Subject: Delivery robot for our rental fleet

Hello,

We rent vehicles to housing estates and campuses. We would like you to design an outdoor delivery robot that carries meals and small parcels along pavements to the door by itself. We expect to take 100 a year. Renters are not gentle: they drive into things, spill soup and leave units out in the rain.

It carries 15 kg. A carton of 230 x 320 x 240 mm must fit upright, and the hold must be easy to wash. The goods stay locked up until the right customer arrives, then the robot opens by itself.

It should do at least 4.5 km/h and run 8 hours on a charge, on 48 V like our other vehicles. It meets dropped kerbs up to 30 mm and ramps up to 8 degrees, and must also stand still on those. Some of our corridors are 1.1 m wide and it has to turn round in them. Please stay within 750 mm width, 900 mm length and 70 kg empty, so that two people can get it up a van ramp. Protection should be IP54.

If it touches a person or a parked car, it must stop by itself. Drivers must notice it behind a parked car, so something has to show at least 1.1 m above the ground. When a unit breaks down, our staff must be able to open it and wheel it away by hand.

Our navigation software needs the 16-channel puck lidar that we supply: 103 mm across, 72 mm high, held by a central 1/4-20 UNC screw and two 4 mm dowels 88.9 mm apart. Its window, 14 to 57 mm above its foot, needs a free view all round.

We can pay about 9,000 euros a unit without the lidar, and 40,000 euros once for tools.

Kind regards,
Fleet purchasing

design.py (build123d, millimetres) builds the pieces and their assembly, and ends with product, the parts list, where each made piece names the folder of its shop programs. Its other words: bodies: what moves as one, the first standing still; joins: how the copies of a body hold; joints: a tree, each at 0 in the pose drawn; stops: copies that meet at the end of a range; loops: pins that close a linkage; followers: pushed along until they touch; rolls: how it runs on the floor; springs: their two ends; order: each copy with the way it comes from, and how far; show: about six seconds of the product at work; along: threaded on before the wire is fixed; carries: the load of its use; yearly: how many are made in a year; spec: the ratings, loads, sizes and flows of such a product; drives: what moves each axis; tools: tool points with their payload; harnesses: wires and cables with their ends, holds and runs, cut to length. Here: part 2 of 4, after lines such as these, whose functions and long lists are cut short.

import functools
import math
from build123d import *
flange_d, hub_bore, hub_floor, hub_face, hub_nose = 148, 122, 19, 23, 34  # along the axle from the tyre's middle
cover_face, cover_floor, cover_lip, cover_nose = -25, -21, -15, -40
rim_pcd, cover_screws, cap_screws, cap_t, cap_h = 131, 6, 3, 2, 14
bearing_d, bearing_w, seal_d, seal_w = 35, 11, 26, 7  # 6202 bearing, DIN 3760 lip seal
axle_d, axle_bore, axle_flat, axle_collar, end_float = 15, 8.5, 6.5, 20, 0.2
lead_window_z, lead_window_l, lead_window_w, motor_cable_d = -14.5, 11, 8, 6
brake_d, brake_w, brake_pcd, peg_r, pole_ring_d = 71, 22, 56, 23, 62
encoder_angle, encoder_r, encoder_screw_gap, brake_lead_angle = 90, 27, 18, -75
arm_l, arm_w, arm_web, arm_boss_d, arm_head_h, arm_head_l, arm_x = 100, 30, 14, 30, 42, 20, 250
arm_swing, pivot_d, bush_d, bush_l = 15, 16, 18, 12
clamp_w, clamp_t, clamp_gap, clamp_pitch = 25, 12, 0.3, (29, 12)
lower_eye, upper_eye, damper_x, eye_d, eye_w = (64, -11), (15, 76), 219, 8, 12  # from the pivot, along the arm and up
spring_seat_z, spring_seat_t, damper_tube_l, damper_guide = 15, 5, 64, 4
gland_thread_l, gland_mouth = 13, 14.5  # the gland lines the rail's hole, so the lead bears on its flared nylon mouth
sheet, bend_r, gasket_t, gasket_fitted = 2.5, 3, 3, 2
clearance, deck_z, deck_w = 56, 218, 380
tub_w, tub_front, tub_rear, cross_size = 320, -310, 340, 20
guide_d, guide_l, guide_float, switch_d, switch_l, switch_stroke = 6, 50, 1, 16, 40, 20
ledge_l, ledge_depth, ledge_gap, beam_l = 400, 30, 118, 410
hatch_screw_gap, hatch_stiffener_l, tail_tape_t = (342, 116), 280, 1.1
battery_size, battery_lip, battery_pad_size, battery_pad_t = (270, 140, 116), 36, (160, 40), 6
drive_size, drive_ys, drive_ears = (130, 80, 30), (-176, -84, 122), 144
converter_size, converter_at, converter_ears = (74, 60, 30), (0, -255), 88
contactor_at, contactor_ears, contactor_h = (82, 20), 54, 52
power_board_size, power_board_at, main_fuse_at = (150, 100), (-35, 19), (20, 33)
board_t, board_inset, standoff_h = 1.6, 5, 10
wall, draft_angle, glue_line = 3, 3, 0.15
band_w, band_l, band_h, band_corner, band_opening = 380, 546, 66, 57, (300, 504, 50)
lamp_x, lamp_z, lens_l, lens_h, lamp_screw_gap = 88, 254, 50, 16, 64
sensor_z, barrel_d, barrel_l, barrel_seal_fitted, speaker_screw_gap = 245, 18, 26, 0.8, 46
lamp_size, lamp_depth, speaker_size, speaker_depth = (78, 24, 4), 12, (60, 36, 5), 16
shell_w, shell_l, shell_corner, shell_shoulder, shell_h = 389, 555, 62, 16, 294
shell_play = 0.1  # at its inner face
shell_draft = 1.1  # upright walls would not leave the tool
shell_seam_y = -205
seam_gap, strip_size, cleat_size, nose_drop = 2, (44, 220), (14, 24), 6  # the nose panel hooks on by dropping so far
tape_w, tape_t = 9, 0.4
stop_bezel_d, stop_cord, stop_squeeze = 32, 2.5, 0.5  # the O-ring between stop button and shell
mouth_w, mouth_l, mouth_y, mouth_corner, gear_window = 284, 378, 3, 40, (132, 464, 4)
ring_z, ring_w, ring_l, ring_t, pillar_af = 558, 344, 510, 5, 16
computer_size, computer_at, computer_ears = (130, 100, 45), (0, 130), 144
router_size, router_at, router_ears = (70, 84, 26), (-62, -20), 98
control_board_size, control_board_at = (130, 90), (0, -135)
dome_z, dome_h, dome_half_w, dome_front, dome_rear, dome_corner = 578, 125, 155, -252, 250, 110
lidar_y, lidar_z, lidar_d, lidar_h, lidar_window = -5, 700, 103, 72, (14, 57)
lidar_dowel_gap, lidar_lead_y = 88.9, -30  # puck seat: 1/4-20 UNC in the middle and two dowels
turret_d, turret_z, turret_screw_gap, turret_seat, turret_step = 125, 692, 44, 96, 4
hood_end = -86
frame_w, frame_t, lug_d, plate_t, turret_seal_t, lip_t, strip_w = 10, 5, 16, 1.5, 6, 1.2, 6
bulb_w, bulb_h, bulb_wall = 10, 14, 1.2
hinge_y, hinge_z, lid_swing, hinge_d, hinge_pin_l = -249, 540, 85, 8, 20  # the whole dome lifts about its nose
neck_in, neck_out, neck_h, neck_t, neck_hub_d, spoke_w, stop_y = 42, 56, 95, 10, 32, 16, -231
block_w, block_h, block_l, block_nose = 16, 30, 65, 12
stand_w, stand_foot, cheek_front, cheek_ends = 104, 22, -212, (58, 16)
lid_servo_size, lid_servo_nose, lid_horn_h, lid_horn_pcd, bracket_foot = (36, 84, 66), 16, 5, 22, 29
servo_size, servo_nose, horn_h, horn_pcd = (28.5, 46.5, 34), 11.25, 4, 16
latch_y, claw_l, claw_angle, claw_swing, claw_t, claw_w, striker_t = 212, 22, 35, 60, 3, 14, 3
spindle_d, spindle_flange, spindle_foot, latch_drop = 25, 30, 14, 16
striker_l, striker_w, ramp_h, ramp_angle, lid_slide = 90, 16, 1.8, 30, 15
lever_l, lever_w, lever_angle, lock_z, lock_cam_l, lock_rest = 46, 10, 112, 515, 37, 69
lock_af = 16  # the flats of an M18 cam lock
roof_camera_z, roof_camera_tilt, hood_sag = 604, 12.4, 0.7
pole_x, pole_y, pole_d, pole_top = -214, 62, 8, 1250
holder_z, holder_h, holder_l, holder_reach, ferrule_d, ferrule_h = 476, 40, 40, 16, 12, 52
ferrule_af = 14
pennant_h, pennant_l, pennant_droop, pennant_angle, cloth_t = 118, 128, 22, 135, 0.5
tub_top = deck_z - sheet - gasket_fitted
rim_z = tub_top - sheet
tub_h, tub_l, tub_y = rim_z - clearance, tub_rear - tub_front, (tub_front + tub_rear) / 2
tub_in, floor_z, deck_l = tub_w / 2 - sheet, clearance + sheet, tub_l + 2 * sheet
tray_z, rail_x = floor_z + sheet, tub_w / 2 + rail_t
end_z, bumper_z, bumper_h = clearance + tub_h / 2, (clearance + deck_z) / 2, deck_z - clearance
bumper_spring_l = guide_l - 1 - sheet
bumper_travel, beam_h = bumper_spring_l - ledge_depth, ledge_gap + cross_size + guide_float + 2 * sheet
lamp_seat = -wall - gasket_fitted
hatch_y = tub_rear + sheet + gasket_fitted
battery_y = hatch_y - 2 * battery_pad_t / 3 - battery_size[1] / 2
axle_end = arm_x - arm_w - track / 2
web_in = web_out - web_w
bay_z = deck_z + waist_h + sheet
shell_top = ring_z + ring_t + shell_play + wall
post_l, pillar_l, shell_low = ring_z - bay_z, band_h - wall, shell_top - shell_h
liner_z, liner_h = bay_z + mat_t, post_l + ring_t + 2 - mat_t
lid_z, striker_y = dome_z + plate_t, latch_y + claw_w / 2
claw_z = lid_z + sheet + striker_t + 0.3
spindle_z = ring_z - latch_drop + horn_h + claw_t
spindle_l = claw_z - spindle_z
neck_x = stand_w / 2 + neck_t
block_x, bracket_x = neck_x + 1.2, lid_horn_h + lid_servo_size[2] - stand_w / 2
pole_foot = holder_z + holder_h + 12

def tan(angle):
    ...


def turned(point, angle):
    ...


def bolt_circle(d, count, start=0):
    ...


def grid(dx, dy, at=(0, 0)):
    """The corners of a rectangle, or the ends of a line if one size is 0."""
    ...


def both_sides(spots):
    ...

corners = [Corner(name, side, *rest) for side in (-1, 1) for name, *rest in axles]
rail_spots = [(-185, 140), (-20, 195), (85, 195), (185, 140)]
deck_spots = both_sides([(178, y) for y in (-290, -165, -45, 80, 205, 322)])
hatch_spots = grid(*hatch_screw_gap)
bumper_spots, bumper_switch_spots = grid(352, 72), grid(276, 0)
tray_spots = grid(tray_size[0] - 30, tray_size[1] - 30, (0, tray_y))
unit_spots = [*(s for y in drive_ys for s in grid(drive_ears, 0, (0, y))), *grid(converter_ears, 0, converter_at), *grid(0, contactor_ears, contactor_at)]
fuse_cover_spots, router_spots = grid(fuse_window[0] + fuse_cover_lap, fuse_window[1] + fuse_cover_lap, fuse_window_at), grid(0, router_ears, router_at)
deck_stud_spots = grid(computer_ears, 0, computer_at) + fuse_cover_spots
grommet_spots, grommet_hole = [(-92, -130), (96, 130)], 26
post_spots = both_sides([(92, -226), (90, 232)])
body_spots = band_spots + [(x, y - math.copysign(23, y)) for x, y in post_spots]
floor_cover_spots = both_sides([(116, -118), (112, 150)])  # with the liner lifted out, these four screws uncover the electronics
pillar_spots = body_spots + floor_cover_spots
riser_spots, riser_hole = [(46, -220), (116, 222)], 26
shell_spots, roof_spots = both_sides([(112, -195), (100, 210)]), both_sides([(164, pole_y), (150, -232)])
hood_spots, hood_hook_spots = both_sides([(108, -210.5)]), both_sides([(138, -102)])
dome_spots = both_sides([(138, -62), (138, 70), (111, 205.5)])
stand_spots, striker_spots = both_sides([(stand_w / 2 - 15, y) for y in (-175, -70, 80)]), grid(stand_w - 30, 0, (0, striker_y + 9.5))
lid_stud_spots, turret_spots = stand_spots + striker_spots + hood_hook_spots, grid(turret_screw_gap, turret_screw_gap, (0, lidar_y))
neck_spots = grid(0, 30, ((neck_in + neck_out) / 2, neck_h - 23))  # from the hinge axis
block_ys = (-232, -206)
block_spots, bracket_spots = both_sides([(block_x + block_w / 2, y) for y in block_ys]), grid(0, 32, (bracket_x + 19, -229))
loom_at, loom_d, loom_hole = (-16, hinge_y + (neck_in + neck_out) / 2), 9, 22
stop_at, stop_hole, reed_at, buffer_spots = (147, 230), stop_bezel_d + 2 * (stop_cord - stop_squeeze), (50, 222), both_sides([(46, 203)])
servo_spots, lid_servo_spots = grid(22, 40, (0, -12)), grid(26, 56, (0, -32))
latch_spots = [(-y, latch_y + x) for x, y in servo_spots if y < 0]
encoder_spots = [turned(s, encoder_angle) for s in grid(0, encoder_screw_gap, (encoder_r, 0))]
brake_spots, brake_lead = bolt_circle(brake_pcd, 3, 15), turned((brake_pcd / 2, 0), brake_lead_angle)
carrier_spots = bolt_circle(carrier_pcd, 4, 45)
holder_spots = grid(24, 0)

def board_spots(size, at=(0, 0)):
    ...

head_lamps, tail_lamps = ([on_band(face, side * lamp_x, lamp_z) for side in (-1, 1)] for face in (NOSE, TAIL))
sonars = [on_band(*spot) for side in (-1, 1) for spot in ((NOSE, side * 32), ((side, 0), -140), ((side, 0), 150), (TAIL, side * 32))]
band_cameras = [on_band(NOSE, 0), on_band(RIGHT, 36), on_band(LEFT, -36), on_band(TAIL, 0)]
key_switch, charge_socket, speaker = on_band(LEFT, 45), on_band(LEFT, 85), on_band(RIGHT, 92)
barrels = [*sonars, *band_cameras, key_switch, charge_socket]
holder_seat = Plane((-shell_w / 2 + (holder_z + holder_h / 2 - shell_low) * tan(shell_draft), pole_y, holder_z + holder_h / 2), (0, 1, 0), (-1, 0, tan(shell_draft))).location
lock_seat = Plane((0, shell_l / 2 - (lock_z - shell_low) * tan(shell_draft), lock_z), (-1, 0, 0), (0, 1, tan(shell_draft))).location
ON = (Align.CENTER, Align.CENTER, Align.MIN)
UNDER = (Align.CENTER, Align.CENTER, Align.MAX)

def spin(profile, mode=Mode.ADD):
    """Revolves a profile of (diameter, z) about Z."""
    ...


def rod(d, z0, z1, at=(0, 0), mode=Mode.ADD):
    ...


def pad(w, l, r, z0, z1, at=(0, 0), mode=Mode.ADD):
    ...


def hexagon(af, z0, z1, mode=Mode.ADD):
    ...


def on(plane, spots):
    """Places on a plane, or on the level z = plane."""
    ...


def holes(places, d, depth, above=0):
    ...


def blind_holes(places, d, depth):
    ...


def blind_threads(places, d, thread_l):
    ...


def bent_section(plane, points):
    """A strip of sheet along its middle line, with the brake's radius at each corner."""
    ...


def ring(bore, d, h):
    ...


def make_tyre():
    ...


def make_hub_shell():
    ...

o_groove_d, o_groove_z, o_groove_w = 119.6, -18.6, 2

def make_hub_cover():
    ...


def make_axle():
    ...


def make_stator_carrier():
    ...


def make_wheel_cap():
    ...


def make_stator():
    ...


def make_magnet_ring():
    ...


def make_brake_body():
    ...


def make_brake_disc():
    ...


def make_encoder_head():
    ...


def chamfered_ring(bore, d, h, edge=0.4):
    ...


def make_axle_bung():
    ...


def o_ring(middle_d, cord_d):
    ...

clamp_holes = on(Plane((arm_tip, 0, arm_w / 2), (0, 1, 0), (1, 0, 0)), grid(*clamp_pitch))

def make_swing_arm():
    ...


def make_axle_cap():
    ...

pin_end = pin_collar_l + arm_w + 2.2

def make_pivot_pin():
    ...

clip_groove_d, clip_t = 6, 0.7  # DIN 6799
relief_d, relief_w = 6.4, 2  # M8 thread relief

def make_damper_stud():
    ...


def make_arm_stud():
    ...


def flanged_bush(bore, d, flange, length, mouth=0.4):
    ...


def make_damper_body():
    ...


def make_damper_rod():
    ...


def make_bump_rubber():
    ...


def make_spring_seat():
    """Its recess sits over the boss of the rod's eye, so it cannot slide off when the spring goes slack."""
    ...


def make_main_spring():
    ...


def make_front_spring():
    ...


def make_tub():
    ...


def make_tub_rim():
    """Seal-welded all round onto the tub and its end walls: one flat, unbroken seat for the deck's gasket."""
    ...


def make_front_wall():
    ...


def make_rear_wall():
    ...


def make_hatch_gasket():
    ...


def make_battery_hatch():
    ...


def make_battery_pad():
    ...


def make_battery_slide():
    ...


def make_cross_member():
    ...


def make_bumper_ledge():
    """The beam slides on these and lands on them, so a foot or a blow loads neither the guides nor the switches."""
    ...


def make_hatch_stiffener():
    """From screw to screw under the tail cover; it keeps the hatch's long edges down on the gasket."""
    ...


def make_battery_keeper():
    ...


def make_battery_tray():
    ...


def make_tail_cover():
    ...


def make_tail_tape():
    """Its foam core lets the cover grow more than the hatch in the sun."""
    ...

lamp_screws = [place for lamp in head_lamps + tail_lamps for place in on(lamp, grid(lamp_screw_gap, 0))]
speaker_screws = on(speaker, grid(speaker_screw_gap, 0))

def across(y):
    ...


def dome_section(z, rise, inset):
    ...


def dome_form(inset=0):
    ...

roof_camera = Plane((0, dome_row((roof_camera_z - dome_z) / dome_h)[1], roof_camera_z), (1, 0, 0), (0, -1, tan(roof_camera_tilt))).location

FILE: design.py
def make_seam_seal():
    """A flap on the hood that covers the seam between the dome's two halves."""
    with BuildPart() as seal:
        add(dome_form(0.3 - lip_t))
        add(dome_form(0.3), mode=Mode.SUBTRACT)
        split(bisect_by=across(hood_end - 6))
        split(bisect_by=across(hood_end + seam_gap + 4), keep=Keep.BOTTOM)
    return seal.part


def dome_frame(lugs):
    with BuildSketch() as outline:
        add(dome_section(0, 0, wall + 0.4))
        add(dome_section(0, 0, wall + 0.4 + frame_w), mode=Mode.SUBTRACT)
        with Locations(*lugs):
            Circle(lug_d / 2)
    extrude(outline.sketch, frame_t)


def make_hood_frame():
    """Its forks slide under two lock nuts on the lid plate."""
    with BuildPart() as frame:
        dome_frame(hood_spots + hood_hook_spots)
        split(bisect_by=across(hood_end - 3), keep=Keep.BOTTOM)
        holes(on(frame_t, hood_spots), 5, frame_t)
        for x, y in hood_hook_spots:
            pad(4.5, 2 * lug_d, 2, 0, frame_t, (x, y + lug_d - 2.5), Mode.SUBTRACT)
    return frame.part


def make_lid_frame():
    with BuildPart() as frame:
        dome_frame(dome_spots)
        split(bisect_by=across(hood_end + seam_gap))
        holes(on(frame_t, dome_spots), 5, frame_t)
    return frame.part


def bulb_seal(keep):
    with BuildPart() as seal:
        for off, mode in ((0, Mode.ADD), (bulb_wall, Mode.SUBTRACT)):
            with BuildPart(mode=mode) as bulb:
                extrude(dome_section(off, 0, 1 + off), bulb_h - 2 * off)
                extrude(dome_section(off, 0, 1 + bulb_w - off), bulb_h - 2 * off, mode=Mode.SUBTRACT)
                fillet(bulb.edges().group_by(Axis.Z)[-1], bulb_w / 2 - off - 0.5)
        split(bisect_by=across(shell_seam_y), keep=keep)
    return seal.part


def make_lid_plate():
    """The bay's ceiling. It stays a finger's thickness above the shell; only the soft seal closes the gap."""
    left, right, front, rear = -spindle_d / 2 - 2.5, stand_w / 2 - stand_foot, latch_y - spindle_d / 2 - lid_slide - 1.5, latch_y + spindle_d / 2 + 2.5
    with BuildPart() as plate:
        extrude(dome_section(0, 0, wall + 0.5), plate_t)
        pad(right - left, rear - front, 4, 0, plate_t, ((left + right) / 2, (front + rear) / 2), Mode.SUBTRACT)  # for the claw
        for spot in both_sides([(neck_x - neck_t / 2, loom_at[1] - lid_slide / 2)]):
            pad(neck_t + 1, neck_out - neck_in + lid_slide + 2, 1, 0, plate_t, spot, Mode.SUBTRACT)
        for spots, d in ((lid_stud_spots, 4), (hood_spots + dome_spots, 4.5), ([loom_at], loom_hole)):
            holes(on(plate_t, spots), d, plate_t)
    return plate.part


def lid_cheek(side):
    """One of the lid's two ribs: it runs from a hinge arm under the turret to the striker."""
    x, top, rear = stand_w / 2 - sheet / 2, turret_z - lid_z, striker_y + striker_w
    web = Plane((side * x + sheet / 2, 0, 0), (0, 1, 0), (1, 0, 0))
    with BuildPart() as cheek:
        middle_line = [(stand_w / 2 - stand_foot, sheet / 2), (x, sheet / 2), (x, top - sheet / 2), (turret_screw_gap / 2 - 8, top - sheet / 2)]
        extrude(bent_section(Plane.XZ, [(side * u, v) for u, v in middle_line]), dome_rear, both=True)
        with BuildSketch(Plane.YZ):
            Polygon((cheek_front, 0), (rear, 0), (rear, cheek_ends[1]), (lidar_y + 32, top - 18), (lidar_y + 32, top), (lidar_y - 32, top), (lidar_y - 32, top - 18), (cheek_front, cheek_ends[0]), align=None)
        extrude(amount=stand_w, both=True, mode=Mode.INTERSECT)
        for spots, d in (([(hinge_y + u, hinge_z - lid_z + v) for u, v in neck_spots], 6.4), ([(lidar_y, 50)], 60), ([(-145, 38), (-80, 44), (70, 42)], 44)):
            holes(on(web, spots), d, sheet)
        holes(on(sheet, stand_spots + striker_spots), 4.5, sheet)
        holes(on(top, turret_spots), 5.5, sheet)
    return cheek.part


def make_right_cheek():
    return lid_cheek(-1)


def make_left_cheek():
    return lid_cheek(1)


turret_h = lidar_z - turret_z
turret_outside = [(turret_seat - 0.6, turret_h), (turret_seat, turret_h - 0.3), (turret_seat, turret_h - turret_step), (turret_d - 2, turret_h - turret_step),
                  (turret_d - 1, turret_h - turret_step - 0.5), (turret_d - 1, 0)]


def make_turret_base():
    with BuildPart() as base:
        spin([(0, turret_h), *turret_outside, (0, 0)])
        for spots, d in (([(0, 0)], 6.8), (grid(turret_screw_gap, turret_screw_gap), 5), (grid(lidar_dowel_gap, 0), 4), ([(0, lidar_lead_y)], 20)):
            holes(on(turret_h, spots), d, turret_h)
    return base.part


def make_turret_seal():
    """Squeezed by the lidar's rim and by the dome."""
    return ring(turret_seat + 0.4, turret_d - 2, turret_seal_t)


stop_edge = (stop_y - hinge_y, ring_z - hinge_z)
spoke_angle = math.degrees(math.atan2(*stop_edge[::-1]) - math.asin(spoke_w / 2 / math.hypot(*stop_edge))) - lid_swing
lid_horn_spots = bolt_circle(lid_horn_pcd, 4)


def make_hinge_arm():
    """A gooseneck that swings round the seal. Fully open, the lid is past its balance and the spoke leans on the end of the ring's slot."""
    on_spoke = lambda r, side: turned((math.sqrt(r ** 2 - (spoke_w / 2) ** 2), side * spoke_w / 2), spoke_angle)
    with BuildPart() as arm:
        with BuildSketch() as outline:
            with BuildLine():
                Polyline(on_spoke(neck_in, 1), on_spoke(spoke_w / 2, 1), on_spoke(spoke_w / 2, -1), on_spoke(neck_out, -1))
                RadiusArc(on_spoke(neck_out, -1), (neck_out, 0), -neck_out)
                Polyline((neck_out, 0), (neck_out, neck_h), (neck_in, neck_h), (neck_in, 0))
                RadiusArc((neck_in, 0), on_spoke(neck_in, 1), neck_in)
            make_face()
            Circle(neck_hub_d / 2)
            fillet([v for v in outline.vertices() if abs(v.Y) > 1], 3)
        extrude(amount=neck_t, dir=(0, 0, 1))
        holes(on(neck_t, [(0, 0)]), 6, neck_t)
        holes(on(neck_t, neck_spots), 5.5, neck_t)
        with Locations(*on(Rot(180, 0, 0), lid_horn_spots)):
            CounterSinkHole(1.7, 3.4, counter_sink_angle=90)
    return arm.part


block_top = ring_z - hinge_z
block_threads = on(Plane((-hinge_y, block_top, block_w / 2), (1, 0, 0), (0, 1, 0)), [(y, 0) for y in block_ys])


def make_hinge_block():
    with BuildPart() as block:
        with Locations((-block_nose, block_top, 0)):
            Box(block_l, block_h, block_w, align=(Align.MIN, Align.MAX, Align.MIN))
        spin([(0, 0), (hinge_d + 3, 0), (hinge_d + 2, 0.5), (hinge_d + 2, block_w - 0.5), (hinge_d + 3, block_w), (0, block_w)], Mode.SUBTRACT)
        blind_threads(block_threads, 5, 13)
    return block.part


def make_servo_bracket():
    """It hangs from the top ring, z pointing down, and takes the servo's reaction."""
    half, depth, reach = lid_servo_size[0] / 2, block_top + lid_servo_size[1] - lid_servo_nose, bracket_spots[1][1] + 9 - hinge_y
    with BuildPart() as bracket:
        extrude(bent_section(Plane.XZ, [(bracket_foot, sheet / 2), (sheet / 2, sheet / 2), (sheet / 2, depth)]), reach, both=True)
        with BuildSketch(Plane.YZ):
            Polygon((-reach, 0), (6, 0), (6, 14), (half, 14), (half, depth), (-half, depth), (-reach, 20), align=None)
        extrude(amount=bracket_foot, mode=Mode.INTERSECT)
        holes(on(sheet, [(x - bracket_x, hinge_y - y) for x, y in bracket_spots]), 6, sheet)
        holes(on(Plane.YZ.offset(sheet), [(u, block_top - v) for u, v in lid_servo_spots]), 4.5, sheet)
    return bracket.part


spindle_step = ring_z - spindle_z - 1.1
spindle_outside = [(spindle_d - 1, spindle_l), (spindle_d - 0.06, spindle_l - 0.5), (spindle_d - 0.06, spindle_step), (spindle_flange, spindle_step), (spindle_flange, 0)]
horn_spots, claw_spots = bolt_circle(horn_pcd, 4), bolt_circle(horn_pcd, 4, 45)


def make_latch_spindle():
    """Its flange takes a pull on the lid into the top ring, past the servo."""
    with BuildPart() as spindle:
        spin([(0, spindle_l), *spindle_outside, (0, 0)])
        holes(on(spindle_l, horn_spots), 2.2, spindle_l)
        holes(on(spindle_l, horn_spots), 4.5, spindle_l - spindle_foot)
        blind_threads(on(spindle_l, claw_spots), 3, 7)
    return spindle.part


claw_ramp_from = 13.5


def make_latch_claw():
    with BuildPart() as claw:
        with BuildSketch() as outline:
            Circle(spindle_d / 2)
            with Locations((claw_l / 2, 0)):
                SlotCenterToCenter(claw_l, claw_w)
            fillet([v for v in outline.vertices() if 5 < v.X < 12], 3)
        extrude(amount=claw_t)
        with BuildSketch(Plane.YZ.offset(claw_ramp_from)):
            Polygon((claw_w / 2, 0), (claw_w / 2, ramp_h), (claw_w / 2 - ramp_h / tan(ramp_angle), 0), align=None)
        extrude(amount=claw_l, mode=Mode.SUBTRACT)
        holes(on(claw_t, claw_spots), 3.4, claw_t)
    return claw.part


striker_holes = [(x, y - striker_y) for x, y in striker_spots]


def make_striker():
    """A bridge between the cheeks. The claw catches its ramp from 3.9 above home and draws the lid onto its buffers."""
    with BuildPart() as plate:
        pad(striker_l, striker_w, 2, 0, striker_t, (0, striker_w / 2))
        rod(spindle_d + 7, 0, striker_t, (0, latch_y - striker_y), Mode.SUBTRACT)
        split(bisect_by=Plane((0, 0, striker_t - ramp_h), z_dir=(0, -tan(ramp_angle), 1)), keep=Keep.BOTTOM)
        holes(on(striker_t, striker_holes), 4.5, striker_t)
    return plate.part


def make_release_lever():
    """Under the spindle; the key lock's cam pushes it round and so opens the latch without power."""
    with BuildPart() as lever:
        with BuildSketch() as outline:
            Circle(spindle_d / 2)
            with PolarLocations(lever_l / 2, 1, lever_angle - claw_angle):
                SlotCenterToCenter(lever_l, lever_w)
            fillet([v for v in outline.vertices() if 1 < v.Y < spindle_d], 3)
        extrude(amount=claw_t)
        holes(on(claw_t, horn_spots), 2.2, claw_t)
    return lever.part


# ---- Flag
holder_back = holder_seat.position.X - pole_x
holder_threads = on(Pos(-pole_x, -pole_y, -holder_z) * holder_seat * Rot(180, 0, 0), holder_spots)


def holder_outline():
    lean = holder_h / 2 * tan(shell_draft)
    with BuildSketch(Plane.XZ) as outline:
        Polygon((-holder_reach, 0), (holder_back - lean, 0), (holder_back + lean, holder_h), (-holder_reach, holder_h), align=None)
        fillet(outline.vertices().group_by(Axis.X)[0], 5)
    return outline.sketch


def make_flag_holder():
    with BuildPart() as holder:
        extrude(holder_outline(), holder_l / 2, both=True)
        blind_threads(on(holder_h, [(0, 0)]), 8, 18)
        blind_threads(holder_threads, 5, 13)
    return holder.part


def make_holder_plate():
    with BuildPart() as plate:
        pad(140, 104, 12, 0, sheet)
        holes(on(sheet, holder_spots), 5.5, sheet)
    return plate.part


ferrule_shank = [(6.2, -15), (8, -14.1), (8, 0), (ferrule_af + 4, 0)]
ferrule_top = [(ferrule_d - 2, ferrule_h), (ferrule_d, ferrule_h - 3), (ferrule_d, 7), (ferrule_af + 4, 6)]
socket_depth = holder_z + holder_h + ferrule_h - pole_foot


def make_pole_ferrule():
    with BuildPart() as ferrule:
        spin([(0, ferrule_shank[0][1]), *ferrule_shank, *ferrule_top[::-1], (0, ferrule_h)])
        hexagon(ferrule_af, -20, ferrule_h, Mode.INTERSECT)
        spin([(relief_d, -relief_w), (9, -relief_w), (9, 0), (relief_d, 0)], Mode.SUBTRACT)
        blind_holes(on(ferrule_h, [(0, 0)]), pole_d + 0.1, socket_depth)
    return ferrule.part


def make_pole():
    with BuildPart() as pole:
        rod(pole_d, 0, pole_top - pole_foot)
    return pole.part


def make_pole_cap():
    with BuildPart() as cap:
        rod(pole_d + 3, -6, 3)
        fillet(cap.edges().group_by(Axis.Z)[-1], 2.5)
        rod(pole_d - 0.4, -6, 0, mode=Mode.SUBTRACT)
    return cap.part


sleeve_r, sleeve_wrap, pennant_hem = pole_d / 2 + 0.05, 320, 8


def make_pennant():
    """It flies toward +x and hangs from z = 0; its hem is wrapped round the pole."""
    with BuildPart() as pennant:
        with BuildSketch(Plane.XZ.offset(sleeve_r)):
            Polygon((0, 0), (0, -pennant_h), (pennant_hem, -pennant_h), (pennant_l, -pennant_droop), (pennant_hem, 0), align=None)
        extrude(amount=cloth_t)
        with BuildSketch(Plane.YZ):
            with Locations((-sleeve_r, 0)):
                Rectangle(cloth_t, pennant_h, align=Align.MAX)
        revolve(axis=-Axis.Z, revolution_arc=sleeve_wrap)
    return pennant.part


# ---- Bought units; a port is (place, way out, way along its pins, plug)
UP, DOWN, FORE, AFT, PORT, STARBOARD = (0, 0, 1), (0, 0, -1), (0, -1, 0), (0, 1, 0), (1, 0, 0), (-1, 0, 0)
MOUTHS = {"XT60": (16, 8.6, 8), "XT30": (10.6, 5.6, 6), "MR30": (12, 6, 6), "JST XH 9": (25.2, 6, 5), "JST PH 4": (10.2, 4.8, 4.5), "JST PH 3": (8.2, 4.8, 4.5), "JST PH 2": (6.2, 4.8, 4.5),
          "Micro-Fit 2x1": (4.2, 7.2, 6), "pluggable 5.08 2": (10.6, 15.4, 8), "RJ45": (14, 13.4, 13), "JST EH 4": (12.6, 4.2, 5), "SMA": (8.4, 4), "M12 8": (15.4, 8)}
drive_ports = {"supply": ((0, 26, drive_size[2]), UP, PORT, "XT30"), "can in": ((-14, -26, drive_size[2]), UP, PORT, "JST PH 3"), "can out": ((14, -26, drive_size[2]), UP, PORT, "JST PH 3"),
               "release": ((0, 0, drive_size[2]), UP, PORT, "JST PH 2"),
               **{f"phases {side}": ((side * 44, 20, drive_size[2]), UP, AFT, "MR30") for side in (-1, 1)},
               **{f"signals {side}": ((side * 44, -14, drive_size[2]), UP, AFT, "JST XH 9") for side in (-1, 1)}}
battery_ports = {"main": ((-70, -battery_size[1] / 2, 95), FORE, PORT, "XT60"), "key": ((96, -battery_size[1] / 2, 95), FORE, PORT, "Micro-Fit 2x1")}
computer_ports = {**{name: ((x, -computer_size[1] / 2, 22), FORE, PORT, plug) for name, x, plug in (
    ("camera 2", -55, "SMA"), ("supply", -38, "pluggable 5.08 2"), ("can", -24, "JST PH 3"), ("camera 1", -11, "SMA"), ("lidar", 25, "RJ45"), ("camera 5", 42, "SMA"), ("camera 3", 56, "SMA"))},
    "camera 4": ((-40, computer_size[1] / 2, 22), AFT, PORT, "SMA"), "audio": ((-computer_size[0] / 2, -25, 30), STARBOARD, AFT, "JST PH 2"),
    "router": ((-computer_size[0] / 2, -8, 24), STARBOARD, AFT, "RJ45")}
router_ports = {name: ((router_size[0] / 2, y, 14), PORT, AFT, plug) for name, y, plug in (
    ("supply", -34, "Micro-Fit 2x1"), ("aerial 1", -20, "SMA"), ("aerial 2", -6, "SMA"), ("aerial 3", 8, "SMA"))}
router_ports["lan"] = ((-22, router_size[1] / 2, 14), AFT, PORT, "RJ45")
servo_ports = {"bus": ((0, servo_nose - servo_size[1], -servo_size[2] / 2), (0, -1, 0), PORT, "JST EH 4")}
lid_servo_ports = {"bus": ((0, lid_servo_nose - lid_servo_size[1], 14 - lid_servo_size[2]), (0, -1, 0), PORT, "JST EH 4")}
camera_ports = {"video": ((0, 0, -barrel_l), DOWN, PORT, "SMA")}
sonar_ports = {"lead": ((0, 0, -barrel_l), DOWN, PORT, "JST PH 4")}
lamp_ports = {"lead": ((0, 0, lamp_seat - lamp_depth), DOWN, PORT, "JST PH 2")}
lidar_ports = {"data": ((0, lidar_lead_y, 0), DOWN, PORT, "M12 8")}
aerial_at, aerial_d = (0, 145), 56
aerial_ports = {k: ((*turned((aerial_d / 2, 0), angle), 7), (*turned((1, 0), angle), 0), UP, "SMA") for k, angle in enumerate((-116, -90, -64), 1)}


def sockets(ports):
    for at, out, row, plug in ports.values():
        with Locations(Plane(at, row, out).location):
            if len(MOUTHS[plug]) == 2:
                Cylinder(MOUTHS[plug][0] / 2, MOUTHS[plug][1], align=UNDER, mode=Mode.SUBTRACT)
            else:
                Box(*MOUTHS[plug], align=UNDER, mode=Mode.SUBTRACT)
            rod(2, -MOUTHS[plug][-1], -1)


def cased_unit(size, ears, ports, fins=0):
    with BuildPart() as case:
        pad(size[0], size[1], 3, 0, size[2])
        pad(ears[0] + 12 if ears[0] else 20, ears[1] + 12 if ears[1] else 30, 3, 0, sheet)
        holes(on(sheet, grid(*ears)), 4.5, sheet)
        sockets(ports)
        if fins:
            with Locations((0, 0, size[2])), GridLocations(8, 0, fins, 1):
                Box(5, size[1], 6, align=UNDER, mode=Mode.SUBTRACT)
    return case.part


def make_battery():
    with BuildPart() as pack:
        pad(*battery_size[:2], 8, 0, battery_size[2])
        chamfer(pack.edges().filter_by(Plane.XY), 2)
        sockets(battery_ports)
        for side in (-1, 1):  # a recessed handle in each long side: the fingers hook up behind its lip
            with BuildSketch(Plane.YZ):
                Polygon(*[(side * (battery_size[1] / 2 - depth), z) for depth, z in ((0, 74), (26, 74), (26, 111), (5, 111), (5, 99), (0, 99))], align=None)
            extrude(amount=50, both=True, mode=Mode.SUBTRACT)
    return pack.part


contactor_posts = grid(0, 20)


def make_contactor():
    with BuildPart() as contactor:
        rod(40, 0, contactor_h)
        pad(16, contactor_ears + 12, 6, 0, sheet)
        holes(on(sheet, grid(0, contactor_ears)), 4.5, sheet)
        for spot in contactor_posts:
            rod(5, contactor_h, contactor_h + 10, spot)
    return contactor.part


def make_bumper_switch():
    with BuildPart() as switch:
        rod(switch_d, -switch_l, 0)
        hexagon(22, 0, 7)
        rod(8.1, -switch_stroke - 8, 7, mode=Mode.SUBTRACT)
    return switch.part


def make_switch_plunger():
    tip = bumper_spring_l - barrel_seal_fitted - 0.1
    with BuildPart() as plunger:
        rod(8, -8, tip - 4)
        rod(16, tip - 4, tip)
    return plunger.part


def panel_barrel(face, length=barrel_l):
    """An M18 x 1 body behind a flange; face: the profile from the flange's rim to the axis."""
    with BuildPart() as barrel:
        spin([(0, -length), (barrel_d - 1, -length), (barrel_d, 0.5 - length), (barrel_d, 0), (22, 0), *face])
    return barrel.part


def make_sonar():
    with BuildPart() as sensor:
        add(panel_barrel([(21, 1.5), (16, 1.5), (15.5, 1), (0, 1)]))
        sockets(sonar_ports)
    return sensor.part


def make_camera():
    with BuildPart() as camera:
        add(panel_barrel([(21, 2), (14, 2), (11, 3.5), (6, 4.5), (0, 4.8)]))
        sockets(camera_ports)
    return camera.part


def make_key_switch():
    with BuildPart() as switch:
        add(panel_barrel([(20, 3), (0, 3)]))
        pad(2, 9, 0.5, -6, 3, mode=Mode.SUBTRACT)
    return switch.part


def make_charge_socket():
    return panel_barrel([(22, 4), (20, 6), (0, 6)])


def make_lock_barrel():
    with BuildPart() as barrel:
        add(panel_barrel([(20, 3), (0, 3)]))
        with PolarLocations(lock_af / 2, 2):
            Box(barrel_d, barrel_d, barrel_l, align=(Align.MIN, Align.CENTER, Align.MAX), mode=Mode.SUBTRACT)
        rod(12.1, -barrel_l, 3, mode=Mode.SUBTRACT)
        rod(14.1, 0.9, 3, mode=Mode.SUBTRACT)
    return barrel.part


def make_lock_plug():
    with BuildPart() as plug:
        rod(14, 1, 3)
        rod(12, -barrel_l - 0.1, 1)
        pad(7, 7, 1, -barrel_l - 0.1 - claw_t, -barrel_l)
        pad(2, 9, 0.5, -14, 3, mode=Mode.SUBTRACT)
    return plug.part


def make_lock_cam():
    with BuildPart() as cam:
        with BuildSketch(Plane.XY.offset(-barrel_l - 0.1)):
            Circle(8)
            with PolarLocations(lock_cam_l / 2, 1, 90 - lock_rest):
                SlotCenterToCenter(lock_cam_l, lever_w)
            RectangleRounded(7, 7, 1, mode=Mode.SUBTRACT)
        extrude(amount=-claw_t)
    return cam.part


def screw_bosses(gap):
    for spot in grid(gap, 0):
        rod(6, lamp_seat, -wall, spot)
    holes(on(-wall, grid(gap, 0)), 3, 9)


def make_lamp():
    with BuildPart() as lamp:
        with BuildSketch(Plane.XY.offset(lamp_seat)):
            SlotOverall(lens_l, lens_h)
        extrude(amount=2 - lamp_seat)
        fillet(lamp.edges().group_by(Axis.Z)[-1], 1.5)
        pad(*lamp_size, lamp_seat - lamp_depth, lamp_seat)
        screw_bosses(lamp_screw_gap)
        sockets(lamp_ports)
    return lamp.part


def make_lamp_gasket():
    with BuildPart() as gasket:
        with BuildSketch():
            RectangleRounded(*lamp_size)
            SlotOverall(lens_l + 0.4, lens_h + 0.4, mode=Mode.SUBTRACT)
        extrude(amount=gasket_t)
        holes(on(gasket_t, grid(lamp_screw_gap, 0)), 6.4, gasket_t)
    return gasket.part


def make_speaker():
    with BuildPart() as box:
        pad(*speaker_size, lamp_seat - speaker_depth, lamp_seat)
        spin([(0, lamp_seat), (28, lamp_seat), (10, lamp_seat - 5), (0, lamp_seat - 3)], Mode.SUBTRACT)
        screw_bosses(speaker_screw_gap)
    return box.part


def make_speaker_gasket():
    with BuildPart() as gasket:
        pad(*speaker_size, 0, gasket_t)
        holes(on(gasket_t, [(0, 0)]), 28, gasket_t)
        holes(on(gasket_t, grid(speaker_screw_gap, 0)), 6.4, gasket_t)
    return gasket.part


stop_depth = 42


def make_stop_button():
    with BuildPart() as button:
        spin([(0, -stop_depth), (21, -stop_depth), (22, -20), (22, 0), (stop_bezel_d, 0), (stop_bezel_d, 6), (18, 8), (18, 13), (31, 14), (31, 19), (24, 23), (0, 24)])
    return button.part


def make_reed_switch():
    with BuildPart() as switch:
        rod(8, 0, ring_t)
        hexagon(11, -4, 0)
        rod(8, -20, -4)
    return switch.part


def make_servo_case():
    with BuildPart() as case:
        pad(*servo_size[:2], 3, -servo_size[2], 0, (0, servo_nose - servo_size[1] / 2))
        holes(on(0, servo_spots) + on(5 - servo_size[2], servo_spots), 2.5, 5)
        rod(8.1, -8, 0, mode=Mode.SUBTRACT)
        sockets(servo_ports)
    return case.part


def make_servo_horn():
    with BuildPart() as horn:
        rod(8, -7.9, 0.1)
        rod(20.5, 0.1, horn_h)
        holes(on(horn_h, bolt_circle(horn_pcd, 4)), 2, horn_h)
    return horn.part


def make_lid_servo_case():
    with BuildPart() as case:
        pad(*lid_servo_size[:2], 6, -lid_servo_size[2], 0, (0, lid_servo_nose - lid_servo_size[1] / 2))
        holes(on(8 - lid_servo_size[2], lid_servo_spots), 4, 8)
        rod(12.1, -12, 0, mode=Mode.SUBTRACT)
        sockets(lid_servo_ports)
    return case.part


def make_lid_servo_horn():
    with BuildPart() as horn:
        spin([(0, -11.9), (12, -11.9), (12, 0.1), (28, 0.1), (28, lid_horn_h), (8, lid_horn_h), (8, lid_horn_h - 2), (0, lid_horn_h - 2)])
        holes(on(lid_horn_h, lid_horn_spots), 3, lid_horn_h)
    return horn.part


def make_lid_buffer():
    with BuildPart() as buffer:
        rod(10, 0, dome_z - ring_z - ring_t)
        fillet(buffer.edges().group_by(Axis.Z)[-1], 1.5)
        rod(4, -10, 0)
    return buffer.part


def make_loom_grommet():
    with BuildPart() as grommet:
        spin([(loom_d, -3), (14, -3), (26, -1.5), (26, 0), (loom_hole, 0), (loom_hole, plate_t), (26, plate_t), (26, plate_t + 1.5), (14, plate_t + 3), (loom_d, plate_t + 3)])
    return grommet.part


def make_lidar_body():
    low, high = lidar_window
    with BuildPart() as body:
        spin([(0, 0), (lidar_d, 0), (lidar_d, low), (90, low), (90, high), (lidar_d, high), (lidar_d, lidar_h - 6), (lidar_d - 6, lidar_h - 2), (60, lidar_h), (0, lidar_h)])
        holes(on(9, [(0, 0)]), 6.35, 9)
        holes(on(5, grid(lidar_dowel_gap, 0)), 4.1, 5)
        sockets(lidar_ports)
    return body.part


def make_aerial():
    with BuildPart() as puck:
        rod(aerial_d, 0, 20)
        fillet(puck.edges().group_by(Axis.Z)[-1], 7)
        sockets(aerial_ports)
    return puck.part


def make_gland():
    with BuildPart() as gland:
        spin([(0, -gland_thread_l), (16, -gland_thread_l), (16, 0), (15.2, 0), (15.2, 5.5), (21.2, 5.5), (21.2, 19), (15.2, 25), (0, 25)])
        hexagon(19, 0, 3.5)
        spin([(0, -gland_thread_l), (gland_mouth, -gland_thread_l), (11, 3.5 - gland_thread_l), (11, 14), (motor_cable_d, 16), (motor_cable_d, 25), (0, 25)], Mode.SUBTRACT)
    return gland.part


def make_grommet():
    with BuildPart() as grommet:
        spin([(22, -2), (31, -2), (31, 0), (grommet_hole, 0), (grommet_hole, sheet), (31, sheet), (31, sheet + 2), (22, sheet + 2), (21, sheet), (21, 0)])
    return grommet.part


def make_tie_mount():
    with BuildPart() as mount:
        pad(19, 19, 2, 0, 1.5)
        pad(5, 9, 1, 1.5, 5)
        with Locations((0, 0, 1.5)):
            Box(6, 5, 2, align=ON, mode=Mode.SUBTRACT)
    return mount.part


# ---- Standard parts
KEY = {2: 1.5, 2.5: 2, 3: 2.5, 4: 3, 5: 4, 6: 5, 6.35: 4.76, 8: 6}


def screw(d, length, head, key):
    top = head[-1][1]
    with BuildPart() as part:
        spin([(0, -length), (0.8 * d, -length), (d, 0.1 * d - length), *head, (0, top)])
        hexagon(key, top - 0.35 * d, top, Mode.SUBTRACT)
    return part.part


def cap_screw(d, length):
    head_d = {2: 3.8, 2.5: 4.5, 3: 5.5, 4: 7, 5: 8.5, 6: 10, 6.35: 9.5, 8: 13}[d]
    return screw(d, length, [(d, 0), (head_d, 0), (head_d, 0.9 * d), (0.9 * head_d, d)], KEY[d])


def button_screw(d, length):
    head_d, key = {3: (5.7, 2), 4: (7.6, 2.5), 5: (9.5, 3), 6: (10.5, 4), 8: (14, 5)}[d]
    return screw(d, length, [(d, 0), (head_d, 0), (head_d, 0.08 * d), (0.9 * head_d, 0.22 * d), (0.5 * head_d, 0.55 * d)], key)


def countersunk_screw(d, length):
    return screw(d, length, [(d, -0.62 * d), (2.24 * d, 0)], 0.6 * d)


def shoulder_screw(shoulder_d, length):
    d, thread_l, head_d, head_h = {6: (5, 9.5, 10, 4.5), 8: (6, 11, 13, 5.5)}[shoulder_d]  # ISO 7379
    return screw(d, length + thread_l, [(d, -length), (shoulder_d - 0.03, -length), (shoulder_d - 0.03, 0), (head_d, 0), (head_d, head_h - 0.5), (head_d - 1, head_h)], shoulder_d / 2)


def nut(d, af, h, collar=0):
    with BuildPart() as part:
        hexagon(af, 0, h)
        if collar:
            rod(0.9 * af, h, h + collar)
        rod(d, 0, h + collar, mode=Mode.SUBTRACT)
    return part.part


def make_clinch_nut():
    with BuildPart() as part:
        spin([(5, -0.9), (6.4, -0.9), (6.4, 0), (8.7, 0), (8.7, 2), (5, 2)])
    return part.part


def plain_pin(d, length):
    with BuildPart() as part:
        rod(d, 0, length)
    return part.part


def e_clip(groove, outside):
    with BuildPart() as clip:
        add(ring(groove, outside, clip_t))
        Box(outside, 0.85 * groove, 2, align=(Align.MIN, Align.CENTER, Align.CENTER), mode=Mode.SUBTRACT)
    return clip.part


def make_insert():
    with BuildPart() as insert:
        spin([(4, 0), (5, 0), (5, -frame_t), (4, -frame_t)])
    return insert.part


# ---- Where the copies stand
FLIP = Rot(180, 0, 0)
nose_plane, tail_plane = Plane((0, tub_front, bumper_z), PORT, FORE), Plane((0, tub_rear, end_z), STARBOARD, AFT)
hatch_plane = tail_plane.offset(hatch_y - tub_rear)
hinge_plane, beam_plane = Plane((0, hinge_y, hinge_z), AFT, PORT), nose_plane.offset(bumper_spring_l + 2 * sheet)
lid_servo = Plane((lid_horn_h - stand_w / 2, hinge_y, hinge_z), FORE, STARBOARD).location
latch_place = Pos(0, latch_y, ring_z - latch_drop)
power_board, control_board = Pos(*power_board_at, floor_z + standoff_h), Pos(*control_board_at, deck_z - sheet + standoff_h)
strip_y, strip_z = shell_seam_y + 12, 430
band_ties, riser_ties, tail_ties = both_sides([(122, y) for y in (-195, -85, 10, 120, 195)]), [(86, -50), (86, -150)], [(105, -20), (144, 115), (144, 182)]
computer_tie, camera_tie, roof_ties = (-10, 15), (78, 25), [(-8, -110), (0, 35)]
converter_ties, bumper_ties, can_ties, supply_ties = [(-92, -90), (-92, -190)], [(-110, -55), (-110, -150), (-110, -235)], [(52, -25), (52, 60)], [(-24, -80), (-24, 112)]
drive_top = tray_z + drive_size[2]
HERE = [(0, 0)]


def in_hubs(*places):
    return [c.hub * place for c in corners for place in places or [Location()]]


def in_arms(*places):
    return [c.frame(arm_x, out=-1) * place for c in corners for place in places or [Location()]]


def flipped(places):
    return [place * FLIP for place in places]


def raised(places, by):
    return [place * Pos(0, 0, by) for place in places]


def on_hinge(x, spots=HERE):
    """Places on both sides of the lid's hinge, z pointing outward."""
    return flipped(on(hinge_plane.offset(-x), spots)) + on(hinge_plane.offset(x), spots)


def in_flanks(y, z, gap):
    x = shell_w / 2 - wall - gap - (z - shell_low) * tan(shell_draft)
    return [Plane((side * x, y, z), (0, -side, 0), (-side, 0, -tan(shell_draft))).location for side in (-1, 1)]


PLACES = {
    **{name: in_hubs() for name in ("Tyre", "Hub shell", "Hub cover", "Axle", "Stator carrier", "Stator", "Magnet ring", "Brake body", "Brake disc")},
    **{name: in_hubs(Pos(0, 0, cover_floor - bearing_w), Pos(0, 0, hub_floor)) for name in ("Bearing inner ring", "Bearing outer ring")},
    "Wheel cap": in_hubs(Pos(0, 0, hub_face)),
    "Encoder head": in_hubs(Rot(0, 0, encoder_angle)),
    "Encoder ring": in_hubs(Pos(0, 0, cover_floor)),
    "Lip seal": in_hubs(Pos(0, 0, cover_nose + 0.5)),
    "Axle bung": in_hubs(Pos(0, 0, axle_end)),
    "Cover O-ring": in_hubs(Pos(0, 0, o_groove_z + o_groove_w / 2)),
    "Cover screw": in_hubs(*flipped(on(cover_face, bolt_circle(rim_pcd, cover_screws)))),
    "Wheel cap screw": in_hubs(*on(hub_face + cap_t, bolt_circle(rim_pcd, cap_screws, 90))),
    "Carrier screw": in_hubs(*flipped(on(web_in, carrier_spots))),
    "Brake screw": in_hubs(*flipped(on(web_in, brake_spots))),
    "Encoder screw": in_hubs(*flipped(on(web_in - 2, encoder_spots))),
    "Swing arm": in_arms(),
    "Axle cap": in_arms(Plane((arm_l + axle_flat, 0, arm_w / 2), AFT, PORT).location),
    "Clamp screw": in_arms(*raised(clamp_holes, clamp_gap + clamp_t)),
    "Pivot bush": in_arms(FLIP, Pos(0, 0, arm_w)),
    "Pivot pin": [c.frame(rail_x) for c in corners],
    "Thrust washer": [c.frame(rail_x + pin_end) for c in corners],
    "Pivot screw": [c.frame(rail_x + pin_end + 2) for c in corners],
    "Pin washer": [c.frame(tub_in, out=-1) for c in corners],
    "Pin nut": [c.frame(tub_in - 2.5, out=-1) for c in corners],
    "Damper stud": [c.frame(rail_x, c.top) for c in corners],
    "Stud washer": [c.frame(tub_in, c.top, -1) for c in corners],
    "Stud screw": [c.frame(tub_in - 1.6, c.top, -1) for c in corners],
    "Arm stud": [c.frame(arm_x - arm_web, lower_eye, -1) for c in corners],
    "Arm nut": [c.frame(arm_x, lower_eye) for c in corners],
    "Upper clip": [c.frame(damper_x + eye_w / 2 + 0.22, c.top) for c in corners],
    "Lower clip": [c.frame(damper_x - eye_w / 2 - 0.22, lower_eye, -1) for c in corners],
    "Damper body": [c.strut(True) for c in corners],
    "Damper rod": [c.strut(False) for c in corners],
    "Bump rubber": raised([c.strut(False) for c in corners], spring_seat_z),
    "Spring seat": raised([c.strut(False) for c in corners], spring_seat_z - spring_seat_t),
    "Main spring": raised([c.strut(True) for c in corners if c.way > 0], spring_seat_z),
    "Front spring": raised([c.strut(True) for c in corners if c.way < 0], spring_seat_z),
    "Gland": [c.frame(tub_in, c.gland, -1) for c in corners],
    "Tub": [Pos(0, 0, clearance)],
    "Tub rim": [Pos(0, 0, rim_z)],
    "Front wall": [nose_plane.location],
    "Rear wall": [tail_plane.location],
    "Cross member": [Pos(0, y, rim_z - cross_size / 2) for y in (tub_front + cross_size / 2, 215, tub_rear - cross_size / 2)],
    "Bumper ledge": [Pos(0, tub_front - sheet - ledge_depth / 2, bumper_z + side * ledge_gap / 2) for side in (-1, 1)],
    "Battery tray": [Pos(0, battery_y, floor_z)],
    "Battery slide": on(tray_z, grid(200, 0, (0, battery_y + 2))),
    "Battery keeper": flipped(on(rim_z - cross_size, grid(200, 0, (0, battery_y + 2)))),
    "Battery": [Pos(0, battery_y, tray_z + 5)],
    "Hatch gasket": [tail_plane.offset(sheet).location],
    "Battery hatch": [hatch_plane.location],
    "Battery pad": flipped(on(hatch_plane, [(0, -28)])),
    "Hatch stiffener": on(hatch_plane.offset(sheet + cross_size / 2), grid(0, hatch_screw_gap[1])),
    "Tail tape": [hatch_plane.offset(sheet).location],
    "Tail cover": [hatch_plane.offset(sheet + tail_tape_t).location],
    "Hatch nut": flipped(on(tail_plane, hatch_spots)),
    "Hatch screw": on(hatch_plane.offset(sheet), hatch_spots),
    "Side rail": [Plane.YZ.offset(x).location for x in (-rail_x, tub_w / 2)],
    "Rail screw": on(Plane.YZ.offset(-tub_in), rail_spots) + flipped(on(Plane.YZ.offset(tub_in), rail_spots)),
    "Bumper": [nose_plane.offset(sheet + bumper_travel).location],
    "Bumper beam": [beam_plane.location * FLIP],
    "Beam nut": on(beam_plane.offset(-sheet), bumper_spots),
    "Bumper spring": on(nose_plane.offset(sheet), bumper_spots),
    "Guide bush": flipped(on(nose_plane, bumper_spots)),
    "Guide screw": flipped(on(nose_plane.offset(-1), bumper_spots)),
    **{name: on(nose_plane.offset(sheet + barrel_seal_fitted), bumper_switch_spots) for name in ("Bumper switch", "Switch plunger")},
    "Switch seal": on(nose_plane.offset(sheet), bumper_switch_spots),
    "Switch nut": flipped(on(nose_plane, bumper_switch_spots)),
    "Electronics tray": [Pos(0, 0, floor_z)],
    "Floor stud": on(clearance, tray_spots),

    "Tray stud": on(floor_z, unit_spots),
    "Deck stud": on(deck_z - sheet, deck_stud_spots),
    "Router stud": on(deck_z, router_spots),
    "Router nut": on(deck_z + 2 * sheet, router_spots),
    "Fuse cover": [Pos(0, 0, deck_z)],
    "Tray nut": on(tray_z, tray_spots),
    "Unit nut": on(tray_z + sheet, unit_spots) + on(deck_z + sheet, deck_stud_spots),
    "Motor drive": [Pos(0, y, tray_z) for y in drive_ys],
    "Converter": [Pos(*converter_at, tray_z)],
    "Contactor": [Pos(*contactor_at, tray_z)],
    "Terminal nut": on(Pos(*contactor_at, tray_z + contactor_h + 0.8), contactor_posts),
    "Power board": [power_board],
    "Control board": [control_board],
    "Standoff": raised(on(power_board, board_spots(power_board_size)) + on(control_board, board_spots(control_board_size)), -standoff_h),
    "Board screw": raised(on(power_board, board_spots(power_board_size)) + on(control_board, board_spots(control_board_size)), board_t),
    "Deck nut": on(deck_z, deck_spots),
    "Deck stiffener": on(deck_z - sheet - cross_size / 2, grid(0, tub_l - 70, (0, tub_y))),
    "Gasket spacer": on(tub_top, deck_spots) + on(tail_plane.offset(sheet), hatch_spots),
    "Deck gasket": [Pos(0, 0, tub_top)],
    "Deck": [Pos(0, 0, deck_z - sheet)],
    "Deck screw": flipped(on(rim_z, deck_spots)),
    "Grommet": on(deck_z - sheet, grommet_spots) + on(bay_z - sheet, riser_spots),
    "Tie mount": [*on(deck_z, [*band_ties, *riser_ties, *tail_ties, camera_tie]), *on(deck_z + sheet, [computer_tie]), *on(tray_z, converter_ties + bumper_ties + can_ties),
                  *on(drive_top, supply_ties), *on(lid_z, roof_ties)],
    "Computer": [Pos(*computer_at, deck_z)],
    "Router": [Pos(*router_at, deck_z + sheet)],
    "Pillar stud": on(deck_z - sheet, pillar_spots),
    "Pillar": on(deck_z, pillar_spots),
    "Band gasket": [Pos(0, 0, deck_z)],
    "Waist band": [Pos(0, 0, deck_z)],
    "Head lamp": head_lamps,
    "Tail lamp": tail_lamps,
    "Speaker": [speaker],
    "Band screw": lamp_screws + speaker_screws,
    "Lamp gasket": raised(head_lamps + tail_lamps, lamp_seat),
    "Speaker gasket": raised([speaker], lamp_seat),
    "Barrel seal": [*barrels, lock_seat],
    "Camera gasket": raised([roof_camera], -hood_sag),
    "Ultrasonic sensor": raised(sonars, barrel_seal_fitted),
    "Camera": raised(band_cameras, barrel_seal_fitted) + raised([roof_camera], gasket_fitted - hood_sag / 2),
    "Key switch": raised([key_switch], barrel_seal_fitted),
    "Charge socket": raised([charge_socket], barrel_seal_fitted),
    "Barrel nut": flipped(raised(barrels, -wall) + raised([roof_camera], -wall - hood_sag) + raised([lock_seat], -wall - shell_play)),
    "Bay floor": [Pos(0, 0, bay_z - sheet)],
    "Body gasket": [Pos(0, 0, deck_z + band_h)],
    "Skirt seal": [Pos(0, 0, bay_z - sheet)],
    "Post": on(bay_z, post_spots),
    "Post screw": flipped(on(bay_z - sheet, post_spots)),
    "Body screw": on(bay_z, body_spots),
    "Floor cover": [Pos(0, 0, bay_z - sheet)],
    "Floor screw": on(bay_z, floor_cover_spots),
    "Liner mat": [Pos(0, 0, bay_z)],
    "Liner": [Pos(0, mouth_y, liner_z + liner_h) * FLIP],
    "Top ring": [Pos(0, 0, ring_z)],
    "Ring screw": on(ring_z + ring_t, post_spots),
    "Block screw": on(ring_z + ring_t, block_spots),
    "Lid buffer": on(ring_z + ring_t, buffer_spots),
    "Stop button": on(ring_z + ring_t, [stop_at]),
    "Button O-ring": on(ring_z + ring_t + stop_cord / 2, [stop_at]),
    "Button nut": flipped(on(ring_z, [stop_at])),
    "Lid switch": on(ring_z, [reed_at]),
    "Shell": [Pos(0, 0, shell_low)],
    "Nose panel": [Pos(0, 0, shell_low)],
    "Nose gasket": [Pos(0, 0, shell_low), Pos(0, 2 * shell_seam_y, shell_low) * Rot(0, 0, 180)],
    "Seam tape": in_flanks(shell_seam_y - (seam_gap + tape_w) / 2, strip_z, 0),
    "Seam strip": in_flanks(strip_y, strip_z, tape_t),
    "Seam cleat": in_flanks(strip_y, strip_z - strip_size[1] / 2 - cleat_size[1] / 2 + nose_drop - 1, glue_line),
    "Shell screw": on(shell_top, shell_spots),
    "Roof washer": on(shell_top, roof_spots),
    "Roof screw": on(shell_top + 1.5, roof_spots),
    **{name: raised([lock_seat], barrel_seal_fitted) for name in ("Lock barrel", "Lock plug", "Lock cam")},
    "Turret base": [Pos(0, lidar_y, turret_z)],
    "Turret screw": flipped(on(turret_z - sheet, turret_spots)),
    "Turret seal": [Pos(0, lidar_y, lidar_z - turret_step)],
    "Lidar dowel": on(lidar_z - 8, grid(lidar_dowel_gap, 0, (0, lidar_y))),
    "Lidar screw": [Pos(0, lidar_y, turret_z) * FLIP],
    "Lidar body": [Pos(0, lidar_y, lidar_z)],
    "Lidar window": [Pos(0, lidar_y, lidar_z + lidar_window[0])],
    "Aerial": on(lid_z, [aerial_at]),
    **{name: [Pos(0, 0, dome_z)] for name in ("Hood", "Seam seal", "Lid", "Lid plate")},
    **{name: [Pos(0, 0, lid_z)] for name in ("Hood frame", "Lid frame", "Right cheek", "Left cheek")},
    **{name: [Pos(0, 0, shell_top)] for name in ("Hood seal", "Lid seal")},
    "Lid stud": on(dome_z, lid_stud_spots),
    "Lid nut": on(lid_z + sheet, stand_spots) + on(lid_z + sheet + striker_t, striker_spots) + on(lid_z + frame_t, hood_hook_spots),
    "Hood insert": on(lid_z + frame_t, hood_spots + dome_spots),
    "Hood screw": flipped(on(dome_z, hood_spots + dome_spots)),
    "Loom grommet": on(dome_z, [loom_at]),
    **{name: [lid_servo] for name in ("Lid servo case", "Lid servo horn")},
    "Servo bracket": [Pos(bracket_x, hinge_y, ring_z) * FLIP],
    "Servo screw": flipped(on(lid_servo * Pos(0, 0, -lid_servo_size[2] - sheet), lid_servo_spots)),
    "Bracket washer": flipped(on(ring_z - sheet, bracket_spots)),
    "Bracket screw": flipped(on(ring_z - sheet - 1, bracket_spots)),
    "Hinge arm": [hinge_plane.offset(x).location for x in (-neck_x, stand_w / 2)],
    "Horn screw": flipped(on(hinge_plane.offset(-neck_x), lid_horn_spots)),
    "Hinge block": [hinge_plane.offset(x).location for x in (-block_x - block_w, block_x)],
    "Hinge bush": flipped(on_hinge(block_x)),
    "Hinge pin": on_hinge(neck_x + hinge_pin_l),
    "Cheek screw": on_hinge(neck_x, neck_spots),
    "Cheek nut": flipped(on_hinge(stand_w / 2 - sheet, neck_spots)),
    "Servo case": [latch_place * Rot(0, 0, 90)],
    "Servo horn": [latch_place * Rot(0, 0, claw_angle)],
    "Latch screw": on(ring_z + ring_t, latch_spots),
    "Release lever": [latch_place * Pos(0, 0, horn_h) * Rot(0, 0, claw_angle)],
    "Latch spindle": [Pos(0, latch_y, spindle_z) * Rot(0, 0, claw_angle)],
    "Spindle screw": on(Pos(0, latch_y, spindle_z + spindle_foot) * Rot(0, 0, claw_angle), horn_spots),
    "Spindle bush": [Pos(0, latch_y, ring_z) * FLIP],
    "Latch spacer": on(ring_z - latch_drop, latch_spots),
    "Latch claw": [Pos(0, latch_y, claw_z) * Rot(0, 0, claw_angle)],
    "Claw screw": on(Pos(0, latch_y, claw_z + claw_t) * Rot(0, 0, claw_angle), claw_spots),
    "Striker": [Pos(0, striker_y, lid_z + sheet)],
    "Lid magnet": flipped(on(dome_z, [reed_at])),
    "Flag holder": [Pos(pole_x, pole_y, holder_z)],
    "Holder plate": flipped(raised([holder_seat], -wall - shell_play)),
    "Holder screw": flipped(raised(on(holder_seat, holder_spots), -wall - shell_play - sheet)),
    "Pole ferrule": [Pos(pole_x, pole_y, holder_z + holder_h)],
    "Pole": [Pos(pole_x, pole_y, pole_foot)],
    "Pole cap": [Pos(pole_x, pole_y, pole_top)],
    "Pennant": [Pos(pole_x, pole_y, pole_top - 6) * Rot(0, 0, pennant_angle)],
}


def placed(name, piece):
    return [place * piece for place in PLACES[name]]


if __name__ == "__main__":
    assembly = Compound(children=[
        *placed("Tyre", make_tyre()),  # Tyre
        *placed("Hub shell", make_hub_shell()),  # Hub shell
        *placed("Hub cover", make_hub_cover()),  # Hub cover
        *placed("Axle", make_axle()),  # Axle
        *placed("Stator carrier", make_stator_carrier()),  # Stator carrier
        *placed("Stator", make_stator()),  # Stator
        *placed("Magnet ring", make_magnet_ring()),  # Magnet ring
        *placed("Brake body", make_brake_body()),  # Brake body
        *placed("Brake disc", make_brake_disc()),  # Brake disc
        *placed("Bearing inner ring", chamfered_ring(axle_d, 21.4, bearing_w, 0.3)),  # Bearing inner ring
        *placed("Bearing outer ring", chamfered_ring(22, bearing_d, bearing_w, 0.3)),  # Bearing outer ring
        *placed("Wheel cap", make_wheel_cap()),  # Wheel cap
        *placed("Encoder head", make_encoder_head()),  # Encoder head
        *placed("Encoder ring", ring(46, pole_ring_d, 2.5)),  # Encoder ring
        *placed("Lip seal", chamfered_ring(axle_d, seal_d + 0.2, seal_w)),  # Lip seal
        *placed("Axle bung", make_axle_bung()),  # Axle bung
        *placed("Cover O-ring", o_ring(o_groove_d + 1.2, 1.5)),  # Cover O-ring
        *placed("Cover screw", cap_screw(4, 12)),  # Cover screw
        *placed("Wheel cap screw", button_screw(3, 8)),  # Wheel cap screw
        *placed("Carrier screw", cap_screw(4, 10)),  # Carrier screw
        *placed("Brake screw", cap_screw(3, 10)),  # Brake screw
        *placed("Encoder screw", cap_screw(2.5, 5)),  # Encoder screw
        *placed("Swing arm", make_swing_arm()),  # Swing arm
        *placed("Axle cap", make_axle_cap()),  # Axle cap
        *placed("Clamp screw", cap_screw(5, 25)),  # Clamp screw
        *placed("Pivot bush", flanged_bush(pivot_d + 0.03, bush_d + 0.05, 24, bush_l, 0.9)),  # Pivot bush
        *placed("Pivot pin", make_pivot_pin()),  # Pivot pin
        *placed("Thrust washer", ring(8.4, 24, 2)),  # Thrust washer
        *placed("Pivot screw", button_screw(8, 16)),  # Pivot screw
        *placed("Pin washer", ring(13, 24, 2.5)),  # Pin washer
        *placed("Pin nut", nut(12, 18, 10.8, 3.6)),  # Pin nut
        *placed("Damper stud", make_damper_stud()),  # Damper stud
        *placed("Stud washer", ring(8.4, 16, 1.6)),  # Stud washer
        *placed("Stud screw", cap_screw(8, 25)),  # Stud screw
        *placed("Arm stud", make_arm_stud()),  # Arm stud
        *placed("Arm nut", nut(8, 13, 6.8, 2.4)),  # Arm nut
        *placed("Upper clip", e_clip(clip_groove_d, 12)),  # Upper clip
        *placed("Lower clip", e_clip(clip_groove_d, 12)),  # Lower clip
        *placed("Damper body", make_damper_body()),  # Damper body
        *placed("Damper rod", make_damper_rod()),  # Damper rod
        *placed("Bump rubber", make_bump_rubber()),  # Bump rubber
        *placed("Spring seat", make_spring_seat()),  # Spring seat
        *placed("Main spring", make_main_spring()),  # Main spring
        *placed("Front spring", make_front_spring()),  # Front spring
        *placed("Gland", make_gland()),  # Gland
        *placed("Tub", make_tub()),  # Tub
        *placed("Tub rim", make_tub_rim()),  # Tub rim
        *placed("Front wall", make_front_wall()),  # Front wall
        *placed("Rear wall", make_rear_wall()),  # Rear wall
        *placed("Cross member", make_cross_member()),  # Cross member
        *placed("Bumper ledge", make_bumper_ledge()),  # Bumper ledge
        *placed("Battery tray", make_battery_tray()),  # Battery tray
        *placed("Battery slide", make_battery_slide()),  # Battery slide
        *placed("Battery keeper", make_battery_keeper()),  # Battery keeper
        *placed("Battery", make_battery()),  # Battery
        *placed("Hatch gasket", make_hatch_gasket()),  # Hatch gasket
        *placed("Battery hatch", make_battery_hatch()),  # Battery hatch
        *placed("Battery pad", make_battery_pad()),  # Battery pad
        *placed("Hatch stiffener", make_hatch_stiffener()),  # Hatch stiffener
        *placed("Tail tape", make_tail_tape()),  # Tail tape
        *placed("Tail cover", make_tail_cover()),  # Tail cover
